**Kick-off: palm-sized toy drone**

A discount retail chain wants an own-brand gift for beginners: a small ducted quadcopter of the 65 mm class (rotor diagonal), flown indoors in the dry. It takes 200,000 a year and re-tenders every spring. The aircraft, without transmitter and charger, must leave our factory for $7.50 or less.

**Needs**
- Fits the chain's gift tray: 90 x 90 x 40 mm. Mass 30 g or less.
- Each rotor lifts 0.12 N on a fresh battery.
- Hovers for 6 minutes (0.1 h) on 8 W or less.
- The battery is a single 3.7 V lithium cell. It is charged off the aircraft by our existing lead, which takes a keyed two-pin plug at 2.0 mm pitch.
- One-button take-off and height hold. Control at 25 m from our 2.4 GHz transmitter.
- Withstands a hand leaning on its back with 25 N, and a flat fall of 1 m onto a hard floor.
- Passes EN 71-1 for flying toys.
- The pilot can tell nose from tail in the air. The buyer also wants some electronics on view from above.
- The returns desk changes a propeller, motor or battery without a soldering iron.

**Our shop**

We mould plastic toys and assemble them by hand. Main walls fill reliably down to about 0.7 mm. The toolroom allows one side slide in a mould at most. The final line has no soldering stations.

## Design

**What six minutes in the air allows**

1. *Mass.* The propeller is taken to need 4.8 mN m per newton of thrust, and the motor gives 0.7 mN m per ampere with about 0.05 A of running loss. At the 30 g limit each rotor lifts 0.074 N and takes 0.55 A. Four take 2.2 A, or 8.2 W, which already breaks the 8 W limit. I therefore design for 26 g: 0.064 N and 0.49 A a rotor, or about 2.0 A and 7.5 W with the electronics.

2. *Cell.* 8 W for 0.1 h is 0.8 Wh, or 216 mAh at 3.7 V. A 220 mAh pouch of 6.5 x 17 x 30 mm covers it by 2 % on its nominal capacity.

3. *Motors.* Brushless motors last longer, but each needs a three-phase driver, and $7.50 doesn't carry four. Gears need a larger propeller to pay off, and this class has no room for one. I use brushed 6 x 15 mm coreless motors driving the propellers directly. At 0.12 N the torque is 0.12 x 4.8 = 0.58 mN m, against a 0.6 peak, and the current is about 0.9 A. The reaction at the can's 3 mm radius is only 0.2 N, so a press fit holds the motor.

**Fitting four discs round a cell and a board**

4. *Ring size.* The rotors stand on a 45.5 mm square, with a 64.3 mm diagonal. Rings that filled the 90 mm tray would leave about 1 mm between their lips. The board must pass there to reach nose and tail, and the battery socket is 5.9 mm wide. A lip radius of 17.25 mm leaves 11 mm between rings and a board neck of 7.3 mm. The aircraft is then 80 mm square.

5. *Cell position.* On top of the board, a centred cell's corners would lie 16.2 mm from the rotor axes, inside the lips. The cell goes below instead, with its top at 14.7 mm, under the rings' lower edge at 15.3. It also slides out at the rear without opening the aircraft. It lies 3.2 mm ahead of centre, which leaves room behind it for its latch and leads.

6. *Legs.* The motors reach down well below the rings, and their cups are the feet, so no separate legs are needed.

**One frame for guarding, landing and holding**

7. *One moulding.* Loose guards would add four pieces and their joints to hand assembly. Rings, struts, cups and cradle are therefore one piece in PP. PP is light, takes knocks and lets the latch flex. ABS is stiffer, but about 15 % denser and quicker to crack. The ring wall is 0.8 mm, and the blade tips run about 0.6 mm inside it.

8. *The hand on its back.* The cradle's two side walls are the main beams, about 1 mm thick and 13.4 mm deep. With 12.5 N on each at mid-span, 12.5 x 45.5 / 4 = 142 N mm over a section modulus of 30 mm³ gives about 5 MPa. The weak place is further out, where webs carry the load into the struts. A cross-piece under the cell therefore doubles as a skid, 1.6 mm above the floor and almost under the hand. I estimate that it lands at about 19 N and takes the rest.

9. *Cell latch.* A sprung tongue ends in a barb that, unloaded, stands 1.6 mm above the cell's underside. Its face is square to the cell, so a knock doesn't cam it open. The skid has a notch that stops the tongue about 0.5 mm after the cell is free. The bay is 31.1 mm long, which allows for long pouches.

10. *Motor change.* Four ribs on a 5.8 mm circle grip the 6 mm can, and nibs click over its shoulder. A slot in the foot lets a pin push a worn motor out. The leads click into a channel under one strut, past clips that leave 0.45 mm for a 0.5 mm lead. They end in 1 A plugs, because neither our line nor the returns desk solders.

**Sensing height, showing the works**

11. *Board.* One 0.8 mm FR-4 board fills the space between the rings and carries controller, gyro, radio and motor switches. Separate boards would need wiring by hand. The controller and its steel-lidded crystal sit in the board's middle, as the dome would otherwise show only bare board and the antenna. A barometer holds height, under open-cell foam that keeps propeller wash off its port. The antenna is a 30 mm wire, a quarter wave at 2.4 GHz.

12. *Cover.* The canopy is ABS, since PP is hard to glue and a clear window must be bonded in. The window is a PC dome, 13.8 mm across, over the middle of the board.

13. *Propellers.* Four blades twist from about 41 degrees near the hub to 21 at the tip. They are 0.7 mm thick between their tapered edges, which is what our presses fill. Thinner blades would waste less power. Three flats on a 0.72 mm circle press on the 0.8 mm shaft. White propellers in front and black behind show the heading.

**Making**

- Frame, PP: injection moulded in one tool, whose two halves meet on 3 degree shut-offs, with one small slide under the latch.
- Canopy, ABS, and dome, PC: moulded in polished two-part tools, without slides.
- Propellers, PP: 400,000 of each hand a year, so each hand has a four-cavity mould that runs both colours.
- Board: reflowed in panels and cut out; sockets and switch are then soldered in, the foam is glued over the barometer and the antenna is soldered in, all before the final line.
- Foam: die cut from strip.
- Bought: motors, cell, connectors, switch, barometer and other board components, antenna wire and four 1.4 x 6 tapping screws.

**Assembly and service**

1. Pass each motor's plug through its collar and out of the inner window, then press the can down until it clicks. Like directions go on each diagonal.
2. Lay the board on its posts and drive the two side screws.
3. Clip in the leads, push in the four plugs from below and tuck the slack beside the cradle.
4. Glue the dome into the canopy, lower both between the rings and drive two screws from below.
5. Press on the propellers while backing up the motors' end caps.
6. Slide in the cell from the rear and plug it in under the tail.

A propeller pulls off upwards. A motor then needs its plug drawn, its leads unclipped and a push from below.

**Check against the brief**

- *65 mm class, tray:* met; 64.3 mm diagonal, 80 x 80 x 34.4 mm overall.
- *Mass:* 26 g estimated against 30; to be weighed.
- *0.12 N a rotor:* to be tested on a thrust stand. The calculated torque is 96 % of the motor's peak. I estimate total thrust at only 1.4 times the weight once the cell sags to 3.3 V. If the stand shows less than 0.12 N on a fresh cell, a stronger motor is needed.
- *6 minutes, 8 W:* 220 mAh at 2.0 A gives about 6.5 minutes at 7.5 W on paper; to be tested, as the propeller figure is unproven. The cell's discharge curve at 2 A must be had first, as not all its nominal capacity is usable at that rate.
- *Charging lead:* the keyed two-pin plug at 2.0 mm matches; the lead's polarity and charging current are still to be checked against the cell.
- *Take-off, height hold, 25 m:* to be tested, once gyro, radio and motor switches are laid out.
- *25 N:* to be tested. It relies on the skid reaching the floor. The stress in the webs at 19 N has to be worked out first.
- *1 m fall:* to be tested; a hard landing on the skid is the doubtful case. Whether skid and struts can absorb 0.026 x 9.81 x 1 = 0.26 J is still to be calculated.
- *EN 71-1:* to be tested. The rings guard the tips from the side, but fingers can still reach the blades from above and below. That hazard stays open: the box and the leaflet in it are to warn to keep fingers, hair and eyes away, but a warning doesn't guard a blade. Grilles, which aren't in the model yet, must be drawn and tried before release: they would have to come off for a propeller change, and the torque has just 4 % in hand for their drag.
- *Heading:* to be tested in flight, as spinning propellers blur. If the two colours can't be told apart, the canopy needs a coloured nose.
- *Electronics on view:* met; the dome shows the controller, its crystal and the antenna. The gyro, radio and motor switches are not yet laid out, and the model doesn't have them.
- *Service and final line without soldering:* met. Threading the plug through the closed collar remains fiddly handwork.
- *Walls, slides:* one slide, met. The webs into the struts thin to 0.56 mm at their lower edges, below our 0.7, and must be thickened. The cup legs thin to 0.69 mm, and the latch's tip, lead clips and blade edges are finer; filling is to be tested.
- *$7.50 at 200,000 a year:* not costed; parts, moulding and labour must be priced before release. Brushed motors, the single frame, one board and shared propeller moulds serve it.

design.py (build123d, millimetres) builds the pieces and their assembly, and ends with product, the parts list, where each made piece names the folder of its shop programs. Its other words: bodies: what moves as one, the first standing still; joins: how the copies of a body hold; joints: a tree, each at 0 in the pose drawn; holds_by: the pair that keeps a setting, or hand, or load; cables: drawn only; order: each copy with the way it comes from, and how far; show: about six seconds of the product at work; yearly: how many are made in a year; spec: the ratings, loads, sizes and flows of such a product; drives: what moves each axis; balances: it walks, flies, swims or balances. Part 1 of 2:

FILE: design.py
"""A 65 mm ducted toy quadcopter. Nose toward -y, feet on z = 0."""
import functools
import math

from build123d import *


DRAFT = 0.7  # degrees, on the frame and on hidden faces
LEAN = math.tan(math.radians(DRAFT))
SHUT_OFF = 3  # degrees, wherever steel slides onto steel as a mould closes
SHUT_LEAN = math.tan(math.radians(SHUT_OFF))
BASE = (Align.CENTER, Align.CENTER, Align.MIN)
HANG = (Align.CENTER, Align.CENTER, Align.MAX)

# Rotor square
SPAN = 80
LIP_R = 17.25
ARM = SPAN / 2 - LIP_R  # each rotor's distance from both centre lines
CORNERS = {"front left": (1, -1), "front right": (-1, -1), "rear right": (-1, 1), "rear left": (1, 1)}

# Rings
RING_Z = 15.3  # lower edge
RING_TOP = 21.6
LIP_Z = 21.2  # widest line of the lip
FLARE_Z = 19.5
RING_BORE_R = 15.85
RING_WALL, RING_DRAFT = 0.8, 1.5
BACK_R, WELL = 17.4, 20.7  # within this far of both centre lines a ring is filled out to its lip, for the bridges to meet

# Struts
STRUT_TOP, STRUT_R = 17.3, 0.3
STRUT_W = 0.9
STRUT_ANGLE = 120
GUIDE_W = 2.6  # the inner strut, which carries the motor leads
CHANNEL_W, CHANNEL_TOP = 1.1, 16.6
SLOT_L, SLOT_AT = 2, (6, 13.5)
CLIP_L, CLIP_T, CLIP_GAP = 1.2, 0.7, 0.45  # the leads click in past a ramped clip under each slot, both on one side
# Radius and depth of the webs from the cradle's walls along the guides; the rear ones bear more
KNEES = {-1: [(18.3, 7.5), (16.4, 7.5), (14.6, 2.2), (12.2, 0)], 1: [(18.3, 7.5), (16.2, 7.5), (13.4, 3.9), (11, 2), (4, 0)]}

# Motor cups
CUP_R, CUP_TOP = 3.85, 17.6
CUP_BORE = 6  # for a 6 mm coreless motor
GRIP_BORE, GRIP_R, GRIP_AT = 5.8, 0.6, (-25, 25, 155, 205)  # four ribs spring the collar oval on the can
NIB = 0.15  # each rib ends in a nib that clicks over the can's shoulder
COLLAR_Z = 12.3
LEG_ANGLE = 70
LEDGE_Z, LEDGE_R = 2.2, 2.3  # the motor's end cap stops here
FOOT_T, FOOT_R = 0.8, 2.3
FOOT_SLOT = 2.3  # for the leads, and for the pin that backs the end cap or pushes a worn motor out

# Bridges and posts
BRIDGE_IN, SIDE_BRIDGE_IN, BRIDGE_T = 16.8, 17.4, 1
RIB_T = 1
SEAT_Z, SEAT_X = 20.5, 13  # the canopy's rim steps up behind the rings, and sits on the ribs and on the cradle's walls
POST_AT = 18  # the 25.5 mm square of whoop boards, turned 45 degrees
POST_D, HOLLOW_POST_D, HEAD_ROOM_D, POST_CAP = 3, 4.4, 3, 1
SCREW_D, SCREW_L, PILOT_D, CLEAR_D, LEAD_IN = 1.4, 6, 1.1, 1.8, 0.3
BOARD_SCREWS = [(POST_AT, 0), (-POST_AT, 0)]  # from above, into the side posts
CANOPY_SCREWS = [(0, -POST_AT), (0, POST_AT)]  # from below, through post and board into the canopy
EAR_IN, EAR_OUT, EAR_H = 2.6, 3.45, 0.3  # ears on the side ribs locate the board by its notches

# Cell, measured over its protection strip, and its cradle
CELL_L, CELL_W, CELL_T = 30, 17, 6.5
CELL_Y, CELL_Z = -3.2, 8.2
CELL_FRONT, CELL_REAR, CELL_TOP = CELL_Y - CELL_L / 2, CELL_Y + CELL_L / 2, CELL_Z + CELL_T
BAY_W, BAY_Z, BAY_WALL, BAY_R = 17.3, 7.9, 1, 0.8  # the floor lies 0.3 under the cell, and the roof is open, for swelling
BAY_FRONT, BAY_REAR = -12.2, 11.7  # the walls run from ring to ring, and up to the canopy
MOUTH_FROM, MOUTH_ANGLE = 4, 9  # they flare toward the rear
FLOOR_FRONT, FLOOR_REAR, FLOOR_T = -11.2, 1.5, 0.8
BAY_PARTING = BAY_Z - FLOOR_T / 2
PRELOAD = 0.4  # a pad on the strap and one on the tongue stand this far into the cell, and press it up against the rails
STRAP_W, PAD_W, SPRING_SLOT = 2.5, 3, 1.2
STOP_X, STOP_W, STOP_T, STOP_Z = 4.2, 4, 1.2, 12
KEEPER_IN, KEEPER_FROM = 5.6, 11.9  # webs at the four corners and a shelf on each wall carry the rails
SHELF_FROM, SHELF_TO = 2.2, 7.5
RAIL_X, RAIL_W, RAIL_RAMP = 6.2, 1, 2

# The cell's latch: a tongue on a cross beam, with a guard under it that ends its travel
ROOT_Y, ROOT_W = -1, 5
TONGUE_W, TONGUE_TIP_W, TONGUE_T, TONGUE_TIP = 10.4, 7.6, 1.7, 16.15
CELL_PLAY = 1.1  # the barb still clicks behind a cell of 31
BARB_H, BARB_CREST, TIP_Z, TIP_T = 1.2, 0.25, 7.1, 0.45  # its ramp runs down below the floor
GUARD_Y, GUARD_Z, GUARD_T, GUARD_NOTCH = 9.5, 5.2, 1.3, 10.6  # it stops the barb 0.5 after the cell is free
SKID_Z = 1.6  # the guard is also a skid: under a hand, or in a hard landing, it meets the floor before the struts yield
CHEEK_Z = 3.5  # each wall runs down to here in a cheek, which holds the guard's end against a knock from ahead or behind
FORK_R = 3  # a notch in the tongue's tip leaves the way to the rear screw free

# Canopy
WALL = 1
SIDE_DRAFT = 1
RIM_Z = 18.5
SCALLOP_R = 17.6  # its sides follow the rings
NOSE_Y, NOSE_BULGE, NOSE_TAPER, NOSE_R = -32, 0.5, 6, 1.2
TAIL_Y, TAIL_TAPER, TAIL_R = 30.6, 4.5, 4.5
WING_X, WING_SWEEP, WING_R = 22.5, 28, 0.7
SKIRT_X, SKIRT_Z, SKIRT_SLOPE = 20.7, 16.9, 13.5  # the shoulders' ends reach further down, and more so aft
EDGE_R, INSIDE_R = 0.45, 0.25
SPINE_R, SPINE_Y, SPINE_TOP = 70, 2, 32.5  # the spine is one arc from nose to tail
# y; half width and drop of the spine's crown; half width and height of its foot; height of the shoulder and of its tip
ROOF = [
    (-34, 2.5, 0.1, 6.5, 20.1, 19.4, 18.8),
    (-27.5, 2.8, 0.2, 6.5, 23.4, 22.7, 21.9),
    (-20.3, 3.2, 0.25, 6.4, 26.2, 25.7, 24.4),
    (-18.7, 4.7, 0.5, 5.9, 27.0, 26.1, 24.6),
    (-15, 5.2, 0.65, 6.4, 27.4, 26.5, 24.8),
    (-11.5, 5.8, 0.85, 7.1, 27.7, 26.6, 24.9),
    (-8.4, 6.5, 1.1, 7.8, 27.8, 26.6, 25.0),
    (-5.8, 7.7, 1.7, 8.7, 27.8, 26.6, 25.1),
    (-2.7, 8.2, 2.0, 9.2, 27.8, 26.6, 25.2),
    (0.4, 7.6, 1.6, 8.6, 28.0, 26.6, 25.4),
    (3.4, 6.1, 0.7, 7.3, 28.2, 26.6, 25.6),
    (7, 5.5, 0.7, 6.7, 28.2, 26.5, 25.7),
    (12, 5.3, 1.0, 6.3, 28.0, 26.5, 25.7),
    (19, 4.9, 1.0, 5.8, 27.5, 26.3, 25.5),
    (25, 4.9, 0.6, 5.8, 26.4, 25.3, 24.5),
    (32, 5.6, 0.3, 6.6, 23.8, 22.7, 21.9),
]
BOSS_D = 2.9

# Dome
DOME_Y, DOME_R, DOME_TOP = -2.7, 7, 34.4
DOME_ALONG_R, DOME_ACROSS_R, DOME_TILT, DOME_AFT = 11.5, 8.4, 4.5, 0.45  # it rises out of the spine with a flush seam
DOME_SEAT_Z, DOME_SEAT_T, DOME_PLAY = 29.5, 1, 0.12
WINDOW_R, WINDOW_FRONT = 5.7, -6.8
KEY_W, KEY_H, KEY_LEAD = 3, 1.5, 0.4  # a key through a notch in the seat sets it in line with the spine, and carries the gate's scar clear

# Propellers
PROP_R = 15.35
PROP_Z = 18.1  # underside of the hub
HUB_R, HUB_H, HUB_STRAIGHT, HUB_CROWN_R = 3.15, 7.7, 3.9, 0.7
HUB_WALL, HUB_BOSS_R, HUB_POCKET_H, HUB_RECESS = 0.8, 1.2, 4.8, 0.4
PROP_BORE, PROP_GRIP = 0.86, 0.72  # three flats press on the 0.8 mm shaft and yield into the room between them
CROWN_HOLE, PROP_VENT = 0.8, 0.6  # the hole in the crown narrows inward, so that the shaft's tip has a shoulder
BLADES, CAMBER = 4, 0.06
TRAILING, TIP_R = 1.95, 0.6  # the trailing edge is straight, this far from the axis; the tip's corners are round
NOSE_L, NOSE_T, TAIL_L, TAIL_T = 0.9, 0.25, 1.4, 0.15  # a blade tapers over these lengths to its leading and its trailing edge
BLADE_T = 0.7
# radius; the leading edge's offset; heights of the leading and the trailing edge above the hub's underside
BLADE = [(1.6, -0.9, 4.25, 0.35), (3.9, -2.7, 4.4, 0.35), (6.2, -3.3, 4.3, 0.45), (8.5, -3.25, 3.8, 0.55),
         (10.8, -2.8, 3.2, 0.7), (13.1, -2.05, 2.6, 0.9), (15.7, -1, 2.25, 1.15)]

# Coreless motor 6 x 15, measured down from the can's front face
MOTOR_D, MOTOR_L, CAN_WALL, CAN_R = 6, 15, 0.25, 0.4
CRIMP_W, CRIMP_H, CRIMP_DEPTH = 0.8, 0.5, 0.15  # two dents in the can's rim keep the end cap
MOTOR_Z = LEDGE_Z + MOTOR_L
SHAFT_D, SHAFT_OUT, SHAFT_IN = 0.8, 4.5, 13.9
SHAFT_TIP = MOTOR_Z + SHAFT_OUT - PROP_Z  # above the underside of the propeller's hub
SLEEVE_D, SLEEVE_NOSE, SLEEVE_END = 2.2, 0.5, 10.6
BUSH_D, BUSH_L = 1.6, 1.2
MAGNET_D, MAGNET_FROM, MAGNET_TO = 4.4, 1.4, 10.4
WINDING_D, WINDING_BORE, WINDING_FROM, WINDING_TO = 5.3, 4.6, 1.2, 11.6
COMMUTATOR_D, COMMUTATOR_END = 1.4, 13.5
CAP_FROM, CAP_PROUD, CAP_BORE, BRUSH_AT = 12, 0.5, 4.5, 12.8

# Flight board and what is soldered to it
BOARD_Z, BOARD_T = 21, 0.8
BOARD_TOP = BOARD_Z + BOARD_T
BOARD_SCALLOP_R = 19.1
BOARD_NOSE, BOARD_TAIL, BOARD_WING, NOTCH_W = -29.8, 27.3, 20.5, 1.4
# width, depth, height, pitch, pin, hole in the board, how far the plug stands out
MOTOR_CONNECTOR = (4.25, 3.2, 4.2, 1.25, 0.32, 0.5, 2)  # Molex PicoBlade, 2 pins
CELL_CONNECTOR = (5.9, 4.5, 6, 2, 0.55, 0.75, 2.5)  # PH 2.0, 2 solid pins
SOCKET_X, SOCKET_Y, CELL_SOCKET_Y = 13.5, 3.1, 24  # 3 mm for a jaw between two motor plugs, and over 2 behind each
SWITCH_Y, SWITCH_L, SWITCH_W, SWITCH_H = -24.9, 8.5, 3.7, 3.5  # SS-12D00 slide switch
SWITCH_PITCH, SWITCH_HOLE, SWITCH_TRAVEL, LEVER_L, LEVER_W, LEVER_H = 2.5, 0.9, 2, 2, 1.5, 3
BAROMETER_AT, BAROMETER_H = (-6.5, 0), 0.95
CONTROLLER_AT, CONTROLLER_W, CONTROLLER_H = (0, -0.3), 5, 0.9  # controller and crystal lie within the dome's window
CRYSTAL_AT, CRYSTAL_H = (0, -5), 0.7
FOAM_W, FOAM_L, FOAM_T, FOAM_R = 5, 6, 3.5, 1.8  # open-cell; it is squeezed a good quarter over the barometer
ANTENNA_AT, ANTENNA_D, ANTENNA_HOLE = (6.6, -9.4), 1, 0.6
MOTOR_LEAD_D, CELL_LEAD_D = 0.5, 1
SLACK_AT, SLACK_Z = [(11.4, 8.7), (10.9, 5.5)], 18.4  # where a motor's spare lead rises and falls, beside the cradle


def on_ring(sx, sy, radius, angle):
    """A point round the rotor at (sx, sy), seen from above."""
    return Vector(sx * ARM, sy * ARM) + Vector(radius, 0).rotate(Axis.Z, angle)


def pod_place(sx, sy):
    """A rotor's place, with +x pointing at the middle of the aircraft."""
    return Location((sx * ARM, sy * ARM, 0), math.degrees(math.atan2(-sy, -sx)))


PODS = [pod_place(*corner) for corner in CORNERS.values()]


def ring_section():
    """A ring's wall with its bell mouth."""
    lean = math.tan(math.radians(RING_DRAFT))
    rise = (FLARE_Z - RING_Z) * lean
    inside, outside = RING_BORE_R + rise, RING_BORE_R + RING_WALL + rise
    mouth, crest, foot = (LIP_R - 0.75, RING_TOP - 0.2), (LIP_R - 0.4, RING_TOP), (RING_BORE_R + RING_WALL, RING_Z)
    with BuildSketch() as section:
        with BuildLine():
            Polyline((outside, FLARE_Z), foot, (RING_BORE_R, RING_Z), (inside, FLARE_Z))
            TangentArc((inside, FLARE_Z), mouth, tangent=(lean, 1))
            ThreePointArc(mouth, crest, (LIP_R, LIP_Z))
            TangentArc((outside, FLARE_Z), (LIP_R, LIP_Z), tangent=(lean, 1))
        make_face()
    return section.sketch.face()


def upright(angle):
    """The plane through the z axis at that angle."""
    return Plane.XZ.rotated((0, 0, angle))


def drafted(width, y0, y1, z, height, angle):
    """A block on the centre line, from z up or down, that widens by that angle."""
    with BuildPart(mode=Mode.PRIVATE) as block:
        with BuildSketch(Plane.XY.offset(z)):
            with Locations((0, (y0 + y1) / 2)):
                Rectangle(width, y1 - y0)
        extrude(amount=height, taper=-angle)
    return block.part


def well():
    """The room between the four rings."""
    return drafted(2 * WELL, -WELL, WELL, RING_Z, RING_TOP + 1 - RING_Z, SHUT_OFF)


def wedge(middle, angle, z, height, taper):
    """A wedge of that angle round a cup's axis, from z up or down, widening by the taper."""
    with BuildPart(mode=Mode.PRIVATE) as part:
        with BuildSketch(Plane.XY.offset(z)):
            Polygon(*[Vector(r, 0).rotate(Axis.Z, middle + s * angle / 2) for r, s in ((1.5, -1), (9, -1), (9, 1), (1.5, 1))], align=None)
        extrude(amount=height, taper=-taper)
    return part.part


def cup_windows():
    """A cup's two windows. They widen toward the foot, and their backs lean in, as the steel shuts there."""
    back, depth = GRIP_BORE / 2 - NIB, COLLAR_Z + 1
    with BuildPart(mode=Mode.PRIVATE) as windows:
        for turn in (0, 180):
            add(wedge(turn, 180 - LEG_ANGLE, COLLAR_Z, -depth, SHUT_OFF))
        with Locations((0, 0, COLLAR_Z)):
            Cone(back - depth * SHUT_LEAN, back, depth, align=HANG, rotation=(0, 0, 90), mode=Mode.SUBTRACT)
    return windows.part


def cup_bore(floor):
    """A cup's bore from that height up. Collar and legs each have their own draft: the ribs grip the can, and the legs centre its end."""
    r, top = CUP_BORE / 2, CUP_TOP + 1
    with BuildPart(mode=Mode.PRIVATE) as bore:
        with BuildSketch(upright(90)):
            Polygon((0, floor), (r, floor), (r, COLLAR_Z), (r + (CUP_TOP - COLLAR_Z) * LEAN, CUP_TOP - 0.3), (r + 0.2, CUP_TOP), (r + 0.2, top), (0, top), align=None)
        revolve(axis=Axis.Z)
        for middle in (90, 270):
            with BuildPart():
                with Locations((0, 0, LEDGE_Z)):
                    Cone(r + 0.005, r + (top - LEDGE_Z) * LEAN, top - LEDGE_Z, align=BASE)
                add(wedge(middle, LEG_ANGLE + 2, LEDGE_Z - 1, top, DRAFT), mode=Mode.INTERSECT)
        with BuildPart(mode=Mode.PRIVATE) as rib:
            with BuildSketch(Plane.XZ):
                Polygon((0, COLLAR_Z - 1), (GRIP_R, COLLAR_Z - 1), (GRIP_R, COLLAR_Z), (GRIP_R - (MOTOR_Z - 1 - COLLAR_Z) * LEAN, MOTOR_Z - NIB),
                        (GRIP_R + NIB, MOTOR_Z), (GRIP_R - NIB, CUP_TOP - 0.05), (0, CUP_TOP - 0.05), align=None)
            revolve(axis=Axis.Z)
            with Locations((0.05, 0, 0)):
                Box(2, 2, top, align=(Align.MAX, Align.CENTER, Align.MIN), mode=Mode.INTERSECT)
        with Locations(*[Location(Vector(GRIP_BORE / 2 + GRIP_R, 0).rotate(Axis.Z, angle), angle) for angle in GRIP_AT]):
            add(rib.part, mode=Mode.SUBTRACT)
    return bore.part


def cup():
    """A motor's cup: a collar on two legs that meet in a foot, with windows facing in and out."""
    heel_r = CUP_R - (RING_Z - LEDGE_Z) * LEAN
    with BuildPart(mode=Mode.PRIVATE) as part:
        with BuildSketch(upright(90)):
            with BuildLine():
                shoulder = CUP_R - 0.03, STRUT_TOP - 0.1
                Polyline((FOOT_R, 0), (0, 0), (0, FOOT_T), (LEDGE_R - 0.1, FOOT_T), (LEDGE_R, LEDGE_Z + 0.5), (LEDGE_R, CUP_TOP), (CUP_R - 0.4, CUP_TOP))
                TangentArc((CUP_R - 0.4, CUP_TOP), shoulder, tangent=(1, -0.1))
                Polyline(shoulder, (CUP_R, RING_Z), (heel_r, LEDGE_Z))
                Bezier((heel_r, LEDGE_Z), (heel_r - 0.03, 0), (FOOT_R, 0))
            make_face()
        revolve(axis=Axis.Z)
        add(cup_bore(LEDGE_Z), mode=Mode.SUBTRACT)
        add(cup_windows(), mode=Mode.SUBTRACT)
        with BuildSketch():
            SlotCenterPoint((CUP_R / 2 + 0.4, 0), (0.4, 0), FOOT_SLOT)
        extrude(amount=LEDGE_Z, mode=Mode.SUBTRACT)
    return part.part


def lead_channel():
    """The way of a motor's leads: from the collar along the guide's underside. They leave it under the ring, which stays whole."""
    with BuildPart(mode=Mode.PRIVATE) as channel:
        with BuildSketch(Plane.YZ.offset(CUP_R + 0.02)):
            half = [(CHANNEL_W / 2 + (RING_Z + CLIP_T - z) * LEAN, z) for z in (RING_Z, CHANNEL_TOP)]
            Polygon(*half, *[(-y, z) for y, z in half[::-1]], align=None)
        extrude(amount=RING_BORE_R - 0.1 - CUP_R)
    return channel.part


def guide_slots():
    """The slots in a guide, through which the mould forms its clips."""
    with BuildPart(mode=Mode.PRIVATE) as slots:
        for r in SLOT_AT:
            with BuildSketch(Plane.XZ):
                half = [(SLOT_L / 2 + (z - STRUT_TOP) * SHUT_LEAN, z) for z in (RING_Z + CLIP_T, STRUT_TOP + 1)]
                Polygon(*[(r + x, z) for x, z in half], *[(r - x, z) for x, z in half[::-1]], align=None)
            extrude(amount=CHANNEL_W / 2, both=True)
    return slots.part


@functools.cache
def pod():
    """The rear left ring with its struts and motor cup; the lead guide runs along +x."""
    between_rings = pod_place(1, 1).inverse() * well()
    with BuildPart(mode=Mode.PRIVATE) as part:
        with BuildSketch(upright(180)):  # the ring's back
            middle = RING_BORE_R + RING_WALL / 2
            Polygon((middle, RING_Z), (BACK_R, RING_Z), (LIP_R, LIP_Z), (LIP_R - 0.3, LIP_Z), (middle, FLARE_Z), align=None)
        revolve(axis=Axis.Z)
        add(between_rings, mode=Mode.INTERSECT)
        revolve(upright(0) * ring_section(), Axis.Z)
        with BuildPart() as struts:
            with BuildSketch(Plane.XY.offset(RING_Z)) as spider:
                Circle(RING_BORE_R + 2)
                Circle(RING_BORE_R + 0.1, mode=Mode.SUBTRACT)
                Circle(CUP_R - 0.1)
                with PolarLocations(0, 2, STRUT_ANGLE, 2 * (360 - 2 * STRUT_ANGLE)):
                    Rectangle(RING_BORE_R + 1, STRUT_W, align=(Align.MIN, Align.CENTER))
                Rectangle(RING_BORE_R + 1, GUIDE_W, align=(Align.MIN, Align.CENTER))
                fillet([v for v in spider.vertices() if abs(v.Y) > 0.01], 0.5)
            extrude(amount=STRUT_TOP - RING_Z, taper=DRAFT)
            fillet(struts.faces().sort_by(Axis.Z)[-1].inner_wires().edges(), STRUT_R)
            Cylinder(RING_BORE_R + 0.55, 2 * RING_TOP, mode=Mode.INTERSECT)
            Cylinder(CUP_R - 0.5, 2 * RING_TOP, mode=Mode.SUBTRACT)
        add(cup())
        add(lead_channel(), mode=Mode.SUBTRACT)
        add(guide_slots(), mode=Mode.SUBTRACT)
        for r, inward in zip(SLOT_AT, (1, -1)):  # each clip leaves room for the leads' bend beside it
            with BuildSketch(Plane.YZ.offset(r + inward * (SLOT_L / 2 - 0.1))):
                root, tip, top = CHANNEL_W / 2 + 0.1, CLIP_GAP - CHANNEL_W / 2, RING_Z + CLIP_T
                Polygon((root, RING_Z), (root, top), (tip, top), (tip, top - 0.3), (tip + 0.45, RING_Z), align=None)
            extrude(amount=-inward * CLIP_L)
    return part.part


def knee(outline):
    """The web that carries a guide's blind wall down into the cradle; at the rear, two of them are the bay's funnel."""
    start, depth = outline[0]
    with BuildPart(mode=Mode.PRIVATE) as web:
        with BuildSketch(Plane.XZ):
            Polygon((start, RING_Z), *[(r, RING_Z - down) for r, down in outline], align=None)
        extrude(amount=GUIDE_W)
        with BuildSketch(Plane.YZ):
            near, far = -CHANNEL_W / 2 - CLIP_T * LEAN, -GUIDE_W / 2
            Polygon((near, RING_Z), (far, RING_Z), (far + depth * LEAN, RING_Z - depth), (near - depth * LEAN, RING_Z - depth), align=None)
        extrude(amount=ARM, mode=Mode.INTERSECT)
    return web.part


def pair(shape, sy):
    """A shape of the rear left pod, mirrored into both front (sy = -1) or both rear pods."""
    left = pod_place(1, 1) * shape
    left = left if sy > 0 else left.mirror(Plane.XZ)
    return [left, left.mirror(Plane.YZ)]


def bay(out, z, height, taper, ends=(-ARM, ARM)):
    """The room between the cradle's walls, that much wider a side at z, and from there up or down."""
    side = BAY_W / 2 + out
    half = [(side, ends[0]), (side, MOUTH_FROM), (side + (ends[1] - MOUTH_FROM) * math.tan(math.radians(MOUTH_ANGLE)), ends[1])]
    with BuildPart(mode=Mode.PRIVATE) as room:
        with BuildSketch(Plane.XY.offset(z)):
            Polygon(*half, *[(-x, y) for x, y in half[::-1]], align=None)
        extrude(amount=height, taper=taper)
    return room.part


def bay_openings():
    """Where the bay has no roof: over the floor and over the guard."""
    spans = (FLOOR_FRONT, FLOOR_REAR), (GUARD_Y - GUARD_T / 2, GUARD_Y + GUARD_T / 2)
    return [drafted(2 * ARM, y0 - 0.1, y1 + 0.1, BAY_PARTING, RING_Z - BAY_PARTING, SHUT_OFF) for y0, y1 in spans]


def guard_notch(length):
    """The room in the guard in which the tongue travels; it opens toward the rear."""
    start = GUARD_Y - GUARD_T / 2 - 0.1
    with BuildPart(mode=Mode.PRIVATE) as notch:
        with BuildSketch(Plane.XZ.offset(-start)):
            with Locations((0, GUARD_Z)):
                Rectangle(GUARD_NOTCH, BAY_Z - GUARD_Z, align=(Align.CENTER, Align.MIN))
        extrude(amount=-length, taper=-SHUT_OFF)
    return notch.part


def latch():
    """Cross beam, tongue and barb. The barb's face is square to the cell, so that a knock does not open it."""
    catch, front = CELL_REAR + CELL_PLAY, ROOT_Y - ROOT_W
    back, crest = CELL_Z - 0.05, CELL_Z + PRELOAD + BARB_H
    with BuildPart(mode=Mode.PRIVATE) as part:
        with BuildSketch(Plane.YZ):
            Polygon((front, BAY_Z), (front, BAY_Z - TONGUE_T), (ROOT_Y, BAY_Z - TONGUE_T), (TONGUE_TIP, TIP_Z), (TONGUE_TIP, TIP_Z + TIP_T),
                    (catch + BARB_CREST, crest), (catch, crest), (catch, back), (MOUTH_FROM, back), (ROOT_Y, BAY_Z), align=None)
        extrude(amount=ARM, both=True)
        with BuildSketch() as plan:
            side = (BAY_W + BAY_WALL) / 2
            half = [(side, front), (side, ROOT_Y), (TONGUE_W / 2, ROOT_Y), (TONGUE_TIP_W / 2, TONGUE_TIP)]
            Polygon(*half, *[(-x, y) for x, y in half[::-1]], align=None)
            fillet([v for v in plan.vertices() if v.Y > front + 1 and abs(v.X) < side - 1], SPRING_SLOT / 2 - 0.1)
            with Locations((0, POST_AT)):
                Circle(FORK_R, mode=Mode.SUBTRACT)
        extrude(amount=RING_Z, mode=Mode.INTERSECT)
        with BuildSketch(Plane.YZ):  # its pad slopes, and so also pushes the cell forward against the stops
            start = CELL_REAR - STRAP_W
            Polygon((start, back), (catch, back), (catch, back + (CELL_Z + PRELOAD - back) * (catch - start) / STRAP_W), align=None)
        extrude(amount=PAD_W / 2, both=True)
    return part.part


def cradle():
    """The cell's cradle: two deep walls that are also the frame's main beams, a floor with a sprung strap, the latch and its guard."""
    floor_z, side = BAY_Z - FLOOR_T, (BAY_W + BAY_WALL) / 2
    with BuildPart(mode=Mode.PRIVATE) as part:
        add(bay(BAY_WALL + 0.1, RING_Z, CHEEK_Z - RING_Z, DRAFT, (BAY_FRONT, BAY_REAR)))
        with BuildSketch(Plane.YZ):  # the walls' lower edge, with the cheeks
            Polygon((-ARM, 0), (ARM, 0), (ARM, floor_z), (BAY_REAR - 0.2, floor_z), (GUARD_Y + GUARD_T, CHEEK_Z), (GUARD_Y - GUARD_T, CHEEK_Z),
                    (MOUTH_FROM, floor_z), (-ARM, floor_z), align=None)
        extrude(amount=ARM, both=True, mode=Mode.SUBTRACT)
        for sy, outline in KNEES.items():
            add(pair(knee(outline), sy))
        with BuildPart():
            add(bay(BAY_WALL + 0.1, RING_Z, SEAT_Z - RING_Z, DRAFT, (-BRIDGE_IN, BRIDGE_IN)))
            with GridLocations(2 * ARM, 2 * ARM, 2, 2):
                Cylinder(LIP_R - 0.45, 2 * BOARD_Z, mode=Mode.SUBTRACT)
        add(bay(0, floor_z, BOARD_Z - floor_z, -DRAFT), mode=Mode.SUBTRACT)
        with BuildPart(mode=Mode.SUBTRACT):  # under a roof the walls' draft runs the other way
            add(bay(0.15, RING_Z, CHEEK_Z - RING_Z, -DRAFT))
            add(bay_openings(), mode=Mode.SUBTRACT)
        with BuildPart():
            with BuildSketch(Plane.XZ.offset(-FLOOR_FRONT)):
                with Locations((0, floor_z)):
                    Rectangle(2 * side, FLOOR_T + BAY_R, align=(Align.CENTER, Align.MIN))
                with Locations((0, BAY_Z)):
                    RectangleRounded(BAY_W + 0.2, CELL_T, BAY_R, align=(Align.CENTER, Align.MIN), mode=Mode.SUBTRACT)
            extrude(amount=FLOOR_FRONT - FLOOR_REAR)
            with BuildSketch(Plane.XY.offset(floor_z)):  # the slots that free the strap and the tongue
                with Locations((0, FLOOR_FRONT + STRAP_W + SPRING_SLOT / 2)):
                    SlotOverall(BAY_W - 0.6, SPRING_SLOT)
                with Locations((0, ROOT_Y)):
                    RectangleRounded(TONGUE_W + 2 * SPRING_SLOT, CELL_L, SPRING_SLOT / 2, align=(Align.CENTER, Align.MIN))
            extrude(amount=FLOOR_T + BAY_R, mode=Mode.SUBTRACT)
            with BuildSketch(Plane.YZ):  # the strap's pad
                with BuildLine():
                    ends = (FLOOR_FRONT, BAY_Z), (FLOOR_FRONT + STRAP_W, BAY_Z)
                    ThreePointArc(ends[0], (FLOOR_FRONT + STRAP_W / 2, CELL_Z + PRELOAD), ends[1])
                    Line(*ends)
                make_face()
            extrude(amount=PAD_W / 2, both=True)
        with BuildPart():  # the guard
            with BuildSketch(Plane.XZ):
                reach = side + 0.2 + (GUARD_Y - MOUTH_FROM) * math.tan(math.radians(MOUTH_ANGLE))
                half = [(reach, BAY_Z - 0.2), (reach, CHEEK_Z), (GUARD_NOTCH / 2, SKID_Z)]
                Polygon(*half, *[(-x, z) for x, z in half[::-1]], align=None)
            extrude(amount=-ARM)
            add(drafted(2 * ARM, GUARD_Y - GUARD_T / 2, GUARD_Y + GUARD_T / 2, BAY_Z, -BAY_Z, -DRAFT), mode=Mode.INTERSECT)
            add(guard_notch(2 * GUARD_T), mode=Mode.SUBTRACT)
        add(latch())
    return part.part


def make_frame():
    deck_z = RING_Z + BRIDGE_T
    with BuildPart() as frame:
        with BuildPart():  # four bridges from ring to ring, each with a rib
            with BuildSketch(Plane.XY.offset(RING_Z)):
                for inner, turn in ((SIDE_BRIDGE_IN, 0), (BRIDGE_IN, 90)):
                    with PolarLocations((inner + ARM) / 2, 2, turn):
                        Rectangle(ARM - inner, ARM)
                reach = (BAY_W + BAY_WALL) / 2 + 0.4
                for y0, y1 in ((KEEPER_FROM, POST_AT), (-POST_AT, -KEEPER_FROM), (SHELF_FROM, SHELF_TO)):
                    with Locations((0, (y0 + y1) / 2)), GridLocations(KEEPER_IN + reach, 0, 2, 1):
                        Rectangle(reach - KEEPER_IN, y1 - y0)
            extrude(amount=BRIDGE_T, taper=DRAFT)
            add(well(), mode=Mode.INTERSECT)
            with BuildSketch(Plane.XY.offset(deck_z)):
                with PolarLocations(POST_AT, 4):
                    Rectangle(RIB_T + 2 * (SEAT_Z - deck_z) * LEAN, ARM)
            extrude(amount=BOARD_TOP + EAR_H - deck_z, taper=DRAFT)
            with BuildSketch(Plane.YZ):  # the canopy's rim sits on the ribs; those at the sides rise to carry the board between two ears
                half = [(2 * ARM, 0), (2 * ARM, SEAT_Z), (SEAT_X, SEAT_Z), (SEAT_X, RIM_Z), (EAR_OUT + 0.1, RIM_Z), (EAR_OUT, BOARD_TOP + EAR_H),
                        (EAR_IN + 0.2, BOARD_TOP + EAR_H), (EAR_IN, BOARD_TOP), (EAR_IN, BOARD_Z)]
                Polygon(*half, *[(-y, z) for y, z in half[::-1]], align=None)
            extrude(amount=ARM, both=True, mode=Mode.INTERSECT)
            with GridLocations(2 * ARM, 2 * ARM, 2, 2):
                Cylinder(LIP_R - 0.4, 2 * BOARD_Z, mode=Mode.SUBTRACT)
        for spots, d in ((BOARD_SCREWS, POST_D), (CANOPY_SCREWS, HOLLOW_POST_D)):
            with Locations(*[(x, y, BOARD_Z) for x, y in spots]):
                Cone(d / 2 + (BOARD_Z - RING_Z) * LEAN, d / 2, BOARD_Z - RING_Z, align=HANG)
        with BuildSketch(Plane.XY.offset(RING_Z)):  # the cell's front stops stand either side of the screw
            with Locations((STOP_X, CELL_FRONT), (-STOP_X, CELL_FRONT)):
                Rectangle(STOP_W, STOP_T, align=(Align.CENTER, Align.MAX))
        extrude(amount=STOP_Z - RING_Z, taper=DRAFT)
        for x in (RAIL_X, -RAIL_X):  # ramped rails lead the cell in and out under its socket
            with BuildSketch(Plane.YZ.offset(x)):
                for y0, y1 in ((CELL_FRONT - 0.5, -KEEPER_FROM), (SHELF_FROM, SHELF_TO), (KEEPER_FROM, WELL)):
                    Polygon((y0, RING_Z), (y0 + RAIL_RAMP / 2, CELL_TOP), (y1 - RAIL_RAMP, CELL_TOP), (y1, RING_Z), align=None)
            extrude(amount=RAIL_W / 2, both=True)
        with Locations(*[(x, y, BOARD_Z) for x, y in BOARD_SCREWS]):
            Cone(PILOT_D / 2 - 0.06, PILOT_D / 2 + 0.02, BOARD_Z - RING_Z, align=HANG, mode=Mode.SUBTRACT)
            Cone(PILOT_D / 2 - 0.05, SCREW_D / 2 + 0.1, LEAD_IN, align=HANG, mode=Mode.SUBTRACT)
        with Locations(*[(x, y, BOARD_Z - POST_CAP) for x, y in CANOPY_SCREWS]):
            Cone(HEAD_ROOM_D / 2, HEAD_ROOM_D / 2 - 0.05, BOARD_Z - POST_CAP - RING_Z, align=HANG, mode=Mode.SUBTRACT)
            Cylinder(SCREW_D / 2 + 0.1, POST_CAP, align=BASE, mode=Mode.SUBTRACT)
        add(cradle())
        add(pair(pod(), -1) + pair(pod(), 1))
    return frame.part


def roof_row(y):
    """ROOF read at y, on curves that pass through its rows and never overshoot them."""
    rates = [[(v - u) / (b[0] - a[0]) for u, v in zip(a, b)] for a, b in zip(ROOF, ROOF[1:])]
    slopes = [rates[0], *([2 * p * q / (p + q) if p * q > 0 else 0 for p, q in zip(a, b)] for a, b in zip(rates, rates[1:])), rates[-1]]
    k = min(sum(row[0] <= y for row in ROOF), len(ROOF) - 1) - 1
    h = ROOF[k + 1][0] - ROOF[k][0]
    t = (y - ROOF[k][0]) / h
    return [(1 + 2 * t) * (1 - t) ** 2 * a + t * (1 - t) ** 2 * h * p + t * t * (3 - 2 * t) * b + t * t * (t - 1) * h * q
            for a, b, p, q in zip(ROOF[k], ROOF[k + 1], slopes[k], slopes[k + 1])]


def roof_section(y, inset):
    """The canopy's top across y: crown, flank, hollow blend, shoulder and rolled tip, that far under the skin."""
    _, crown, drop, foot, foot_z, shoulder_z, tip_z = roof_row(y)
    level = math.sqrt(SPINE_R ** 2 - (y - SPINE_Y) ** 2)
    top, sink = SPINE_TOP - SPINE_R + level, inset * SPINE_R / level
    edge, root = Vector(crown - 0.8 * inset, 0, top - drop), Vector(foot - 0.8 * inset, 0, foot_z)
    blend = Vector(foot + 2.4 - 0.3 * inset, 0, shoulder_z + 0.35 * (foot_z - shoulder_z))
    half = [Vector(edge.X * f, 0, top - drop * f * f) for f in (0.35, 0.62, 0.8, 0.9)]
    half += [edge, *(edge + (root - edge) * f for f in (0.24, 0.48, 0.76)), root, root + (blend - root) * 0.3, blend,
             Vector(14.5, 0, shoulder_z), Vector(17.5, 0, (shoulder_z + tip_z) / 2 + 0.2), Vector(WING_X - 2.8 - inset / 3, 0, tip_z + 0.4),
             Vector(WING_X - 1 - inset * 0.6, 0, tip_z + 0.1), Vector(WING_X + 0.1 - inset, 0, tip_z - 1.7), Vector(WING_X + 0.6 - inset, 0, tip_z - 4)]
    poles = [Vector(-p.X, y, p.Z - sink) for p in half[::-1]] + [Vector(0, y, top - sink)] + [Vector(p.X, y, p.Z - sink) for p in half]
    curve = Edge.make_bspline(poles, [0] * 3 + list(range(len(poles) - 2)) + [len(poles) - 3] * 3, 3)
    corners = [poles[-1], Vector(WING_X + 2, y, 10), Vector(-WING_X - 2, y, 10), poles[0]]
    return Face(Wire([curve, *(Edge.make_line(a, b) for a, b in zip(corners, corners[1:]))]))


def canopy_plan(inset):
    """The canopy from above, at the height of its rim: nose, swept shoulders and tail between the four rings."""
    r = SCALLOP_R + inset
    nose, tail, wing = NOSE_Y + inset, TAIL_Y - inset, WING_X - 1.2 * inset  # the shoulders' ends fill last, and are thicker
    tilt = lambda angle: math.tan(math.radians(angle))
    cheek, sweep = on_ring(1, -1, r, 180 - NOSE_TAPER), on_ring(1, -1, r, 90 + WING_SWEEP)
    hip = on_ring(1, 1, r, 180 + TAIL_TAPER)
    nose_corner = Vector(cheek.X - (cheek.Y - nose) * tilt(NOSE_TAPER), nose)
    wing_front = Vector(wing, sweep.Y + (wing - sweep.X) * tilt(WING_SWEEP))
    wing_rear = Vector(wing, ARM - math.sqrt(r * r - (ARM - wing) ** 2))
    tail_corner = Vector(hip.X - (tail - hip.Y) * tilt(TAIL_TAPER), tail)
    flip = lambda p: Vector(-p.X, p.Y)
    with BuildSketch(mode=Mode.PRIVATE) as plan:
        with BuildLine():
            Line(nose_corner, cheek)
            RadiusArc(cheek, sweep, r)
            Polyline(sweep, wing_front, wing_rear)
            RadiusArc(wing_rear, hip, r)
            Line(hip, tail_corner)
            mirror(about=Plane.YZ)
            Line(tail_corner, flip(tail_corner))
            ThreePointArc(nose_corner, (0, nose - NOSE_BULGE), flip(nose_corner))
        make_face()
        for corners, radius in (([nose_corner], NOSE_R), ([wing_front, wing_rear], WING_R), ([tail_corner], TAIL_R)):
            fillet([v for v in plan.vertices() for p in corners if math.hypot(abs(v.X) - p.X, v.Y - p.Y) < 0.01], max(radius - inset, 0.4))
    return plan.sketch.face()


def canopy_body(inset):
    """All that lies that far inside the canopy's skin, running on below the rim."""
    lean, low, high = math.tan(math.radians(SIDE_DRAFT)), 14, 35
    stations = 67
    with BuildPart(mode=Mode.PRIVATE) as body:
        loft([roof_section(ROOF[0][0] + (ROOF[-1][0] - ROOF[0][0]) * k / (stations - 1), inset) for k in range(stations)])
        loft([Pos(0, 0, z) * canopy_plan(inset + (z - RIM_Z) * lean) for z in (low, high)], ruled=True, mode=Mode.INTERSECT)
        roof = max(body.faces(), key=lambda f: f.bounding_box().max.Z)
        fillet(roof.edges(), INSIDE_R if inset else EDGE_R)
    return body.part


def under_rim():
    """All that lies below the canopy's rim."""
    with BuildPart(mode=Mode.PRIVATE) as under:
        with Locations((0, 0, RIM_Z)):
            Box(100, 120, 30, align=HANG)
        with BuildSketch(Plane.XY.offset(SEAT_Z)):
            Rectangle(2 * SEAT_X, 2 * (POST_AT + RIB_T))
        extrude(amount=RIM_Z - SEAT_Z, taper=-30)
        with BuildPart(mode=Mode.SUBTRACT):
            with BuildSketch(Plane.XY.offset(RIM_Z)):
                with GridLocations(2 * (SKIRT_X + 3), 0, 2, 1):
                    Rectangle(6, 20)
            extrude(amount=-5, taper=SHUT_OFF)
            split(bisect_by=Plane.XY.offset(SKIRT_Z).rotated((-SKIRT_SLOPE, 0, 0)))
    return under.part


@functools.cache
def canopy_skin():
    with BuildPart(mode=Mode.PRIVATE) as skin:
        add(canopy_body(0))
        with BuildSketch(Plane.XY.offset(DOME_SEAT_Z)):  # recess for the dome
            with Locations((0, DOME_Y)):
                Circle(DOME_R)
        extrude(amount=5, taper=-SIDE_DRAFT, mode=Mode.SUBTRACT)
    return skin.part


@functools.cache
def canopy_room():
    """The hollow under the canopy, round the dome's seat and the two screw bosses."""
    with BuildPart(mode=Mode.PRIVATE) as room:
        add(canopy_body(WALL))
        with Locations((0, DOME_Y, DOME_SEAT_Z - DOME_SEAT_T)):
            Cone(DOME_R + WALL, DOME_R + WALL + 0.1, 5, align=BASE, mode=Mode.SUBTRACT)
        with BuildPart(mode=Mode.SUBTRACT):  # bosses, cored up to the wall
            with Locations(*[(x, y, BOARD_TOP) for x, y in CANOPY_SCREWS]):
                Cone(BOSS_D / 2, BOSS_D / 2 + 10 * LEAN, 10, align=BASE)
                Cone(PILOT_D / 2, PILOT_D / 2 - 0.1, 10, align=BASE, mode=Mode.SUBTRACT)
                Cone(SCREW_D / 2 + 0.1, PILOT_D / 2 - 0.05, LEAD_IN, align=BASE, mode=Mode.SUBTRACT)
        ceiling = max(room.faces(), key=lambda f: len(f.inner_wires()))
        fillet(ceiling.inner_wires().sort_by(SortBy.LENGTH)[:len(CANOPY_SCREWS)].edges(), INSIDE_R)  # the bosses' roots
    return room.part


def canopy_window():
    """The opening in the dome's seat, with the notch for its key."""
    with BuildPart(mode=Mode.PRIVATE) as window:
        with BuildSketch(Plane.XY.offset(DOME_SEAT_Z - DOME_SEAT_T)):
            with Locations((0, DOME_Y)):
                Rectangle(KEY_W + 2 * DOME_PLAY, DOME_R + 1, align=(Align.CENTER, Align.MIN))
                Circle(DOME_R, mode=Mode.INTERSECT)
                Circle(WINDOW_R)
            split(bisect_by=Plane.XZ.offset(-WINDOW_FRONT), keep=Keep.BOTTOM)
        extrude(amount=DOME_SEAT_T)
    return window.part


def make_canopy():
    with BuildPart() as canopy:
        add(canopy_skin())
        add(under_rim(), mode=Mode.SUBTRACT)
        add(canopy_room(), mode=Mode.SUBTRACT)
        add(canopy_window(), mode=Mode.SUBTRACT)
    return canopy.part


def dome_body(inset):
    """The bubble, that far under its skin, standing on z = 0: an arc along y turned about an axis below it."""
    reach = DOME_R + 1.8
    along = DOME_ALONG_R - inset
    crest = DOME_ACROSS_R - inset
    end = crest - along + math.sqrt(along ** 2 - reach ** 2)
    axis = Plane(origin=(0, DOME_AFT, DOME_TOP - DOME_SEAT_Z - DOME_ACROSS_R)).rotated((DOME_TILT, 0, 0))
    with BuildPart(mode=Mode.PRIVATE) as body:
        with BuildSketch(axis):
            with BuildLine():
                ThreePointArc((end, -reach), (crest, 0), (end, reach))
                Polyline((end, reach), (0, reach), (0, -reach), (end, -reach))
            make_face()
        revolve(axis=Axis(axis.origin, axis.y_dir))
        radius = DOME_R - DOME_PLAY - inset
        Cone(radius, radius - 6 * LEAN, 6, align=BASE, mode=Mode.INTERSECT)
    return body.part


def key_section(length):
    """The section of the dome's key, with its lead-in, from the dome's axis that far to the rear."""
    with BuildPart(mode=Mode.PRIVATE) as bar:
        with BuildSketch(Plane.XZ):
            flank = KEY_W / 2 - (KEY_H - KEY_LEAD) * SHUT_LEAN
            half = [(KEY_W / 2, 0), (flank, KEY_LEAD - KEY_H), (flank - KEY_LEAD, -KEY_H)]
            Polygon(*half, *[(-x, z) for x, z in half[::-1]], align=None)
        extrude(amount=-length)
    return bar.part


def make_dome():
    rim = DOME_R - DOME_PLAY
    with BuildPart() as dome:
        add(dome_body(0))
        add(dome_body(WALL), mode=Mode.SUBTRACT)
        with BuildPart():  # the key carries the wall on downward
            Cylinder(rim, KEY_H, align=HANG)
            Cone(rim - WALL + KEY_H * SHUT_LEAN, rim - WALL, KEY_H, align=HANG, mode=Mode.SUBTRACT)
            add(key_section(DOME_R), mode=Mode.INTERSECT)
    return dome.part


def camber_line(radius, leading, high, low):
    """The arc through the middle of a clockwise blade at that radius, from the leading to the trailing edge."""
    a, b = Vector(radius, leading, high), Vector(radius, TRAILING, low)
    return Edge.make_three_point_arc(a, (a + b) / 2 + Vector(0, high - low, TRAILING - leading) * CAMBER, b)


def blade_section(row):
    """A cambered aerofoil with a fine nose and a sharp trailing edge."""
    camber = camber_line(*row)
    start, end = NOSE_L / camber.length, 1 - TAIL_L / camber.length
    sides = []
    for turn in (90, -90):
        skin = lambda t, thickness: camber @ t + (camber % t).rotate(Axis.X, turn) * thickness / 2
        web = Edge.make_three_point_arc(*[skin(t, BLADE_T) for t in (start, (start + end) / 2, end)])
        sides.append([Edge.make_tangent_arc(web @ 0, -(web % 0), skin(0, NOSE_T)), web, Edge.make_tangent_arc(web @ 1, web % 1, skin(1, TAIL_T))])
    back, face = sides
    nose = Edge.make_three_point_arc(back[0] @ 1, camber @ 0 - camber % 0 * NOSE_T / 3, face[0] @ 1)
    tail = Edge.make_three_point_arc(back[2] @ 1, camber @ 1 + camber % 1 * TAIL_T / 3, face[2] @ 1)
    return Face(Wire([*back, *face, nose, tail]))


def make_clockwise_propeller():
    with BuildPart() as propeller:
        with BuildPart(mode=Mode.PRIVATE) as blade:
            loft([blade_section(row) for row in BLADE])
            with BuildSketch() as plan:  # the tip follows the ring
                (r0, lead0, *_), (r1, lead1, *_) = BLADE[-2:]
                Polygon((0, -PROP_R), (r0, lead0 - 1.5 * NOSE_T), (r1, lead1 - 0.7 * NOSE_T), (r1, TRAILING + TAIL_T), (0, TRAILING + TAIL_T), align=None)
                Circle(PROP_R, mode=Mode.INTERSECT)
                fillet([v for v in plan.vertices() if v.X > r0 + 1 and abs(v.Y) > 0.1], TIP_R)
            extrude(amount=HUB_H, mode=Mode.INTERSECT)
        with BuildSketch(Plane.XZ):
            with BuildLine():
                Polyline((0, HUB_H), (0, 0), (HUB_R, 0), (HUB_R, HUB_STRAIGHT))
                Bezier((HUB_R, HUB_STRAIGHT), (HUB_R, HUB_H - 1.7), (1.7, HUB_H - 0.25), (HUB_CROWN_R, HUB_H))
                Line((HUB_CROWN_R, HUB_H), (0, HUB_H))
            make_face()
        revolve(axis=Axis.Z)
        with PolarLocations(0, BLADES):
            add(blade.part)
        with BuildSketch(Plane.XZ) as pocket:  # the hub is cored out round the shaft's boss
            Polygon((0, 0), (HUB_R - HUB_WALL, 0), (HUB_R - HUB_WALL - 0.1, HUB_POCKET_H), (HUB_BOSS_R + 0.05, HUB_POCKET_H),
                    (HUB_BOSS_R, HUB_RECESS), (PROP_BORE / 2 + 0.2, HUB_RECESS), (PROP_BORE / 2, HUB_RECESS + 0.3),
                    (PROP_BORE / 2, SHAFT_TIP), (PROP_VENT / 2, SHAFT_TIP), (CROWN_HOLE / 2, HUB_H), (0, HUB_H), align=None)
            fillet(pocket.vertices().filter_by_position(Axis.Y, HUB_POCKET_H - 0.1, HUB_POCKET_H + 0.1), 0.4)
        revolve(axis=Axis.Z, mode=Mode.SUBTRACT)
        for angle in (0, 120, 240):
            with BuildSketch(upright(angle)):
                Polygon((PROP_BORE / 2 + 0.05, HUB_RECESS + 0.35), (PROP_GRIP / 2, HUB_RECESS + 0.65), (PROP_GRIP / 2, SHAFT_TIP), (PROP_BORE / 2 + 0.05, SHAFT_TIP), align=None)
            extrude(amount=PROP_GRIP / 2, both=True)
    return propeller.part


def make_anticlockwise_propeller():
    with BuildPart() as propeller:
        add(mirror(make_clockwise_propeller(), Plane.XZ, mode=Mode.PRIVATE))
    return propeller.part


def board_outline():
    """The board fills the room between the rings and reaches into nose and tail."""
    r, tilt = BOARD_SCALLOP_R, lambda angle: math.tan(math.radians(angle))
    cheek, hip = on_ring(1, -1, r, 180 - NOSE_TAPER), on_ring(1, 1, r, 180 + TAIL_TAPER)
    front, rear = on_ring(1, -1, r, 90 + WING_SWEEP), on_ring(1, 1, r, 270 - WING_SWEEP)
    tip = rear.Y - (BOARD_WING - rear.X) * tilt(WING_SWEEP)
    with BuildSketch(mode=Mode.PRIVATE) as outline:
        with BuildLine():
            Polyline((0, BOARD_NOSE), (cheek.X - (cheek.Y - BOARD_NOSE) * tilt(NOSE_TAPER), BOARD_NOSE), cheek)
            RadiusArc(cheek, front, r)
            Polyline(front, (BOARD_WING, -tip), (BOARD_WING, tip), rear)
            RadiusArc(rear, hip, r)
            Polyline(hip, (hip.X - (BOARD_TAIL - hip.Y) * tilt(TAIL_TAPER), BOARD_TAIL), (0, BOARD_TAIL))
            mirror(about=Plane.YZ)
        make_face()
        fillet([v for v in outline.vertices() if abs(v.X) > 1 and (abs(v.X) > BOARD_WING - 0.1 or abs(v.Y) > BOARD_TAIL - 0.1)], 1)
        with GridLocations(2 * POST_AT, 2 * (EAR_IN + 1.8), 2, 2):
            SlotOverall(4, NOTCH_W, rotation=90, mode=Mode.SUBTRACT)
    return outline.sketch.face()


# x, y and turn. The right-hand pair is turned round: every socket has plus on pin 1, its outer pin, so a motor of either hand fits its diagonal
MOTOR_SOCKETS = {name: (sx * SOCKET_X, sy * SOCKET_Y, 0 if sx > 0 else 180) for name, (sx, sy) in CORNERS.items()}


def make_flight_board():
    with BuildPart() as board:
        extrude(board_outline(), BOARD_T, dir=(0, 0, 1))
        with Locations(*BOARD_SCREWS, *CANOPY_SCREWS):
            Hole(CLEAR_D / 2)
        for (*_, pitch, _, hole, _), spots in ((MOTOR_CONNECTOR, [spot[:2] for spot in MOTOR_SOCKETS.values()]), (CELL_CONNECTOR, [(0, CELL_SOCKET_Y)])):
            with Locations(*spots), GridLocations(pitch, 0, 2, 1):
                Hole(hole / 2)
        with Locations((0, SWITCH_Y)), GridLocations(0, SWITCH_PITCH, 1, 3):
            Hole(SWITCH_HOLE / 2)
        with Locations(ANTENNA_AT):
            Hole(ANTENNA_HOLE / 2)
    return board.part


def make_barometer_foam():
    with BuildPart() as foam:
        with BuildSketch():
            RectangleRounded(FOAM_W, FOAM_L, FOAM_R)
        extrude(amount=FOAM_T)
    return foam.part


def turned(*corners):
    """A round part of the motor from its half section: radius, and depth below the can's front face."""
    with BuildPart(mode=Mode.PRIVATE) as part:
        with BuildSketch(Plane.XZ):
            Polygon(*[(r, -depth) for r, depth in corners], align=None)
        revolve(axis=Axis.Z)
    return part.part


def tube(outside, bore, top, bottom):
    return turned((bore / 2, top), (outside / 2, top), (outside / 2, bottom), (bore / 2, bottom))


def make_motor_can():
    with BuildPart() as can:
        Cylinder(MOTOR_D / 2, MOTOR_L - CAP_PROUD, align=HANG)
        fillet(can.edges().group_by(Axis.Z)[-1], CAN_R)
        with Locations((0, 0, CAP_PROUD - MOTOR_L)), PolarLocations(MOTOR_D / 2, 2):
            Box(2 * CRIMP_DEPTH, CRIMP_W, CRIMP_H, align=BASE, mode=Mode.SUBTRACT)
        with Locations((0, 0, -CAN_WALL)):
            Cylinder(MOTOR_D / 2 - CAN_WALL, MOTOR_L, align=HANG, mode=Mode.SUBTRACT)
        Hole(SLEEVE_D / 2)
    return can.part


def make_motor_sleeve():
    with BuildPart() as sleeve:
        add(tube(SLEEVE_D, BUSH_D, -SLEEVE_NOSE, SLEEVE_END))
        add(tube(SLEEVE_D + 1.2, BUSH_D, CAN_WALL, MAGNET_FROM))
    return sleeve.part


def make_motor_bush():
    return tube(BUSH_D, SHAFT_D + 0.04, 0, BUSH_L)


def make_motor_magnet():
    return tube(MAGNET_D, SLEEVE_D, MAGNET_FROM, MAGNET_TO)


def make_motor_winding():
    return tube(WINDING_D, WINDING_BORE, WINDING_FROM, WINDING_TO)


def make_motor_commutator():
    with BuildPart() as commutator:
        add(tube(WINDING_BORE, SHAFT_D, SLEEVE_END + 0.3, WINDING_TO))
        add(tube(COMMUTATOR_D, SHAFT_D, WINDING_TO, COMMUTATOR_END))
    return commutator.part

def make_motor_shaft():
    with BuildPart() as shaft:
        with Locations((0, 0, SHAFT_OUT)):
            Cylinder(SHAFT_D / 2, SHAFT_OUT + SHAFT_IN, align=HANG)
        chamfer(shaft.edges().filter_by(GeomType.CIRCLE), 0.1)
    return shaft.part


def make_motor_end_cap():
    seat, rim, floor = MOTOR_D / 2 - CAN_WALL, MOTOR_L - CAP_PROUD, SHAFT_IN + 0.03
    return turned((0, floor), (CAP_BORE / 2, floor), (CAP_BORE / 2, CAP_FROM), (seat, CAP_FROM), (seat, rim),
                  (MOTOR_D / 2 - 0.1, rim), (MOTOR_D / 2 - 0.1, MOTOR_L), (0, MOTOR_L))


def make_motor_brush():
    """A leaf that lies on the commutator, on a post that stands in the end cap."""
    with BuildPart() as brush:
        with Locations((-1.6, COMMUTATOR_D / 2, -BRUSH_AT)):
            Box(2.4, 0.1, 0.7, align=(Align.MIN, Align.MIN, Align.CENTER))
        with Locations((-1.7, COMMUTATOR_D / 2, -SHAFT_IN - 0.03)):
            Box(0.5, 0.4, SHAFT_IN - BRUSH_AT + 0.5, align=(Align.MIN, Align.MIN, Align.MIN))
    return brush.part


def socket(width, depth, height, pitch, pin, hole, proud):
    """A shrouded two-pin header standing on z = 0, with its key slot toward +y and pin 1 toward +x."""
    with BuildPart(mode=Mode.PRIVATE) as part:
        Box(width, depth, height, align=BASE)
        with Locations((0, 0, 1)):
            Box(width - 0.9, depth - 0.9, height, align=BASE, mode=Mode.SUBTRACT)
            Box(pitch, depth, height, align=(Align.CENTER, Align.MIN, Align.MIN), mode=Mode.SUBTRACT)
        chamfer(part.faces().sort_by(Axis.Z)[-1].edges(), 0.15)
        with Locations((0, 0, -BOARD_T - 0.8)), GridLocations(pitch, 0, 2, 1):
            Cylinder(pin / 2, BOARD_T + height, align=BASE)
    return part.part


def plug(width, depth, height, pitch, pin, hole, proud):
    """The crimp housing with its key rib, as it sits in that header."""
    with BuildPart(mode=Mode.PRIVATE) as part:
        with Locations((0, 0, 1)):
            Box(width - 0.9, depth - 0.9, height - 1, align=BASE)
            chamfer(part.edges().group_by(Axis.Z)[0], 0.3)
            Box(pitch - 0.1, depth / 2, height - 1, align=(Align.CENTER, Align.MIN, Align.MIN))
        with Locations((0, 0, height)):
            Box(width, depth, proud, align=BASE)
        with GridLocations(pitch, 0, 2, 1):
            Cylinder(pin / 2, height - 0.5, align=BASE, mode=Mode.SUBTRACT)
    return part.part


def make_motor_socket():
    return socket(*MOTOR_CONNECTOR)


def make_motor_plug():
    return plug(*MOTOR_CONNECTOR)


def make_cell_socket():
    return socket(*CELL_CONNECTOR)


def make_cell_plug():
    return plug(*CELL_CONNECTOR)


def make_cell():
    """The pouch, with its protection strip under tape at the rear."""
    with BuildPart() as cell:
        with Locations((0, -CELL_L / 2, 0)):
            Box(CELL_W, CELL_L - 4, CELL_T, align=(Align.CENTER, Align.MIN, Align.MIN))
        fillet(cell.edges().filter_by(Axis.Y), 1.5)
        fillet(cell.faces().sort_by(Axis.Y)[0].edges(), 0.6)
        with BuildSketch(Plane.XZ.offset(-CELL_L / 2)):
            RectangleRounded(CELL_W - 0.6, CELL_T, 1.5, align=(Align.CENTER, Align.MIN))
        extrude(amount=4)
    return cell.part


def make_switch_body():
    with BuildPart() as body:
        Box(SWITCH_L - 0.4, SWITCH_W - 0.4, SWITCH_H, align=BASE)
        with Locations((0, 0, SWITCH_H)):
            Box(SWITCH_L, SWITCH_W, SWITCH_H - 0.8, align=HANG)  # steel frame folded round the base
            Box(LEVER_L + SWITCH_TRAVEL + 0.2, LEVER_W + 0.2, 1, align=HANG, mode=Mode.SUBTRACT)
        with GridLocations(SWITCH_PITCH, 0, 3, 1):
            Box(0.6, 0.4, 3.2, align=HANG)
    return body.part


def make_switch_lever():
    with BuildPart() as lever:
        with Locations((-SWITCH_TRAVEL / 2, 0, SWITCH_H - 0.95)):
            Box(LEVER_L, LEVER_W, LEVER_H + 0.95, align=BASE)
    return lever.part


def make_barometer():
    with BuildPart() as barometer:
        Box(2.5, 2, BAROMETER_H, align=BASE)
    return barometer.part


def make_controller():
    with BuildPart() as controller:
        Box(CONTROLLER_W, CONTROLLER_W, CONTROLLER_H, align=BASE)
    return controller.part


def make_crystal():
    with BuildPart() as crystal:
        Box(3.2, 2.5, CRYSTAL_H, align=BASE)
    return crystal.part


def make_antenna():
    """A quarter wave of insulated wire, whose end curls up under the dome."""
    with BuildPart() as antenna:
        with BuildLine() as way:
            FilletPolyline((*ANTENNA_AT, 0), (*ANTENNA_AT, 3.4), (-3.2, -7.8, 4.4), (-3.6, -2, 4.6), (0.4, 1.2, 6), (0.2, 1.4, 9.8), (-2.2, 0.8, 9.8), radius=1.5)
        with BuildSketch():
            with Locations(ANTENNA_AT):
                Circle(ANTENNA_D / 2)
        sweep(path=way.line)
        with Locations(ANTENNA_AT):
            Cylinder(ANTENNA_HOLE / 2 - 0.1, BOARD_T + 0.5, align=HANG)
    return antenna.part


def make_tapping_screw():
    """Pan head with a cross recess, for plastics."""
    with BuildPart() as screw:
        with BuildSketch(Plane.XZ):
            Polygon((0, -SCREW_L), (0.15, -SCREW_L), (SCREW_D / 2, 1.1 - SCREW_L), (SCREW_D / 2, 0), (1.35, 0), (1.35, 0.65), (0.95, 1.15), (0, 1.15), align=None)
        revolve(axis=Axis.Z)
        with BuildSketch(Plane.XY.offset(1.15)):
            Rectangle(1.5, 0.35)
            Rectangle(0.35, 1.5)
        extrude(amount=-0.7, mode=Mode.SUBTRACT)
    return screw.part


def under_board(x, y, turn=0):
    """The place of a part that hangs under the board."""
    return Location((x, y, BOARD_Z), turn) * Rot(180, 0, 0)


def half_turn(start, end, out):
    """A lead's half circle from start to end, which bulges that way: its points, each with its direction."""
    out, across = Vector(out), end - start
    return [(start, out), (start + across / 2 + out * across.length / 2, across.normalized()), (end, -out)]


def motor_lead(corner, side):
    """Round the motor's end, up the inner window, outside the collar, along the guide and under the ring; side 1 ends on pin 1.
    A loop that is tucked up beside the cradle lets the plug hang clear below the frame."""
    sx, sy = CORNERS[corner]
    bend, run_z, rise_x, collar_x = 3.2 * MOTOR_LEAD_D, CHANNEL_TOP - 0.3, MOTOR_D / 2 + 0.3, CUP_R + 0.3
    apart, beside, last_clip = 0.8 * side, (MOTOR_LEAD_D / 2 + 0.02) * side, SLOT_AT[1] + 0.3
    up, down = (0, 0, 1), (0, 0, -1)
    in_pod = [((rise_x - 3, apart, LEDGE_Z), down), ((rise_x - 1.5, apart, LEDGE_Z - 1.5), (1, 0, 0)), ((rise_x, apart, LEDGE_Z), up),
              ((rise_x, beside, COLLAR_Z - 4), up), ((collar_x, beside, COLLAR_Z), up),
              ((collar_x, beside, run_z - bend), up), ((collar_x + bend, beside, run_z), (1, 0, 0)),
              ((last_clip, beside, run_z), (1, 0, 0)), ((last_clip + bend, beside, run_z - bend), down)]
    place = Plane(pod_place(1, 1))
    way = [(place.from_local_coords(p), place.from_local_coords(d) - place.origin) for p, d in in_pod]
    (rise, fall), pin = [(x + beside, y) for x, y in SLACK_AT], (SOCKET_X + side * MOTOR_CONNECTOR[3] / 2, SOCKET_Y)
    plug_z = BOARD_Z - MOTOR_CONNECTOR[2] - MOTOR_CONNECTOR[6]
    way += half_turn(way[-1][0], Vector(*rise, run_z - bend), down)[1:]
    way += half_turn(Vector(*rise, SLACK_Z), Vector(*fall, SLACK_Z), up) + half_turn(Vector(*fall, plug_z), Vector(*pin, plug_z), down)
    return [["airframe", *[[round(sx * v.X, 2), round(sy * v.Y, 2), round(v.Z, 2)] for v in point]] for point in way]
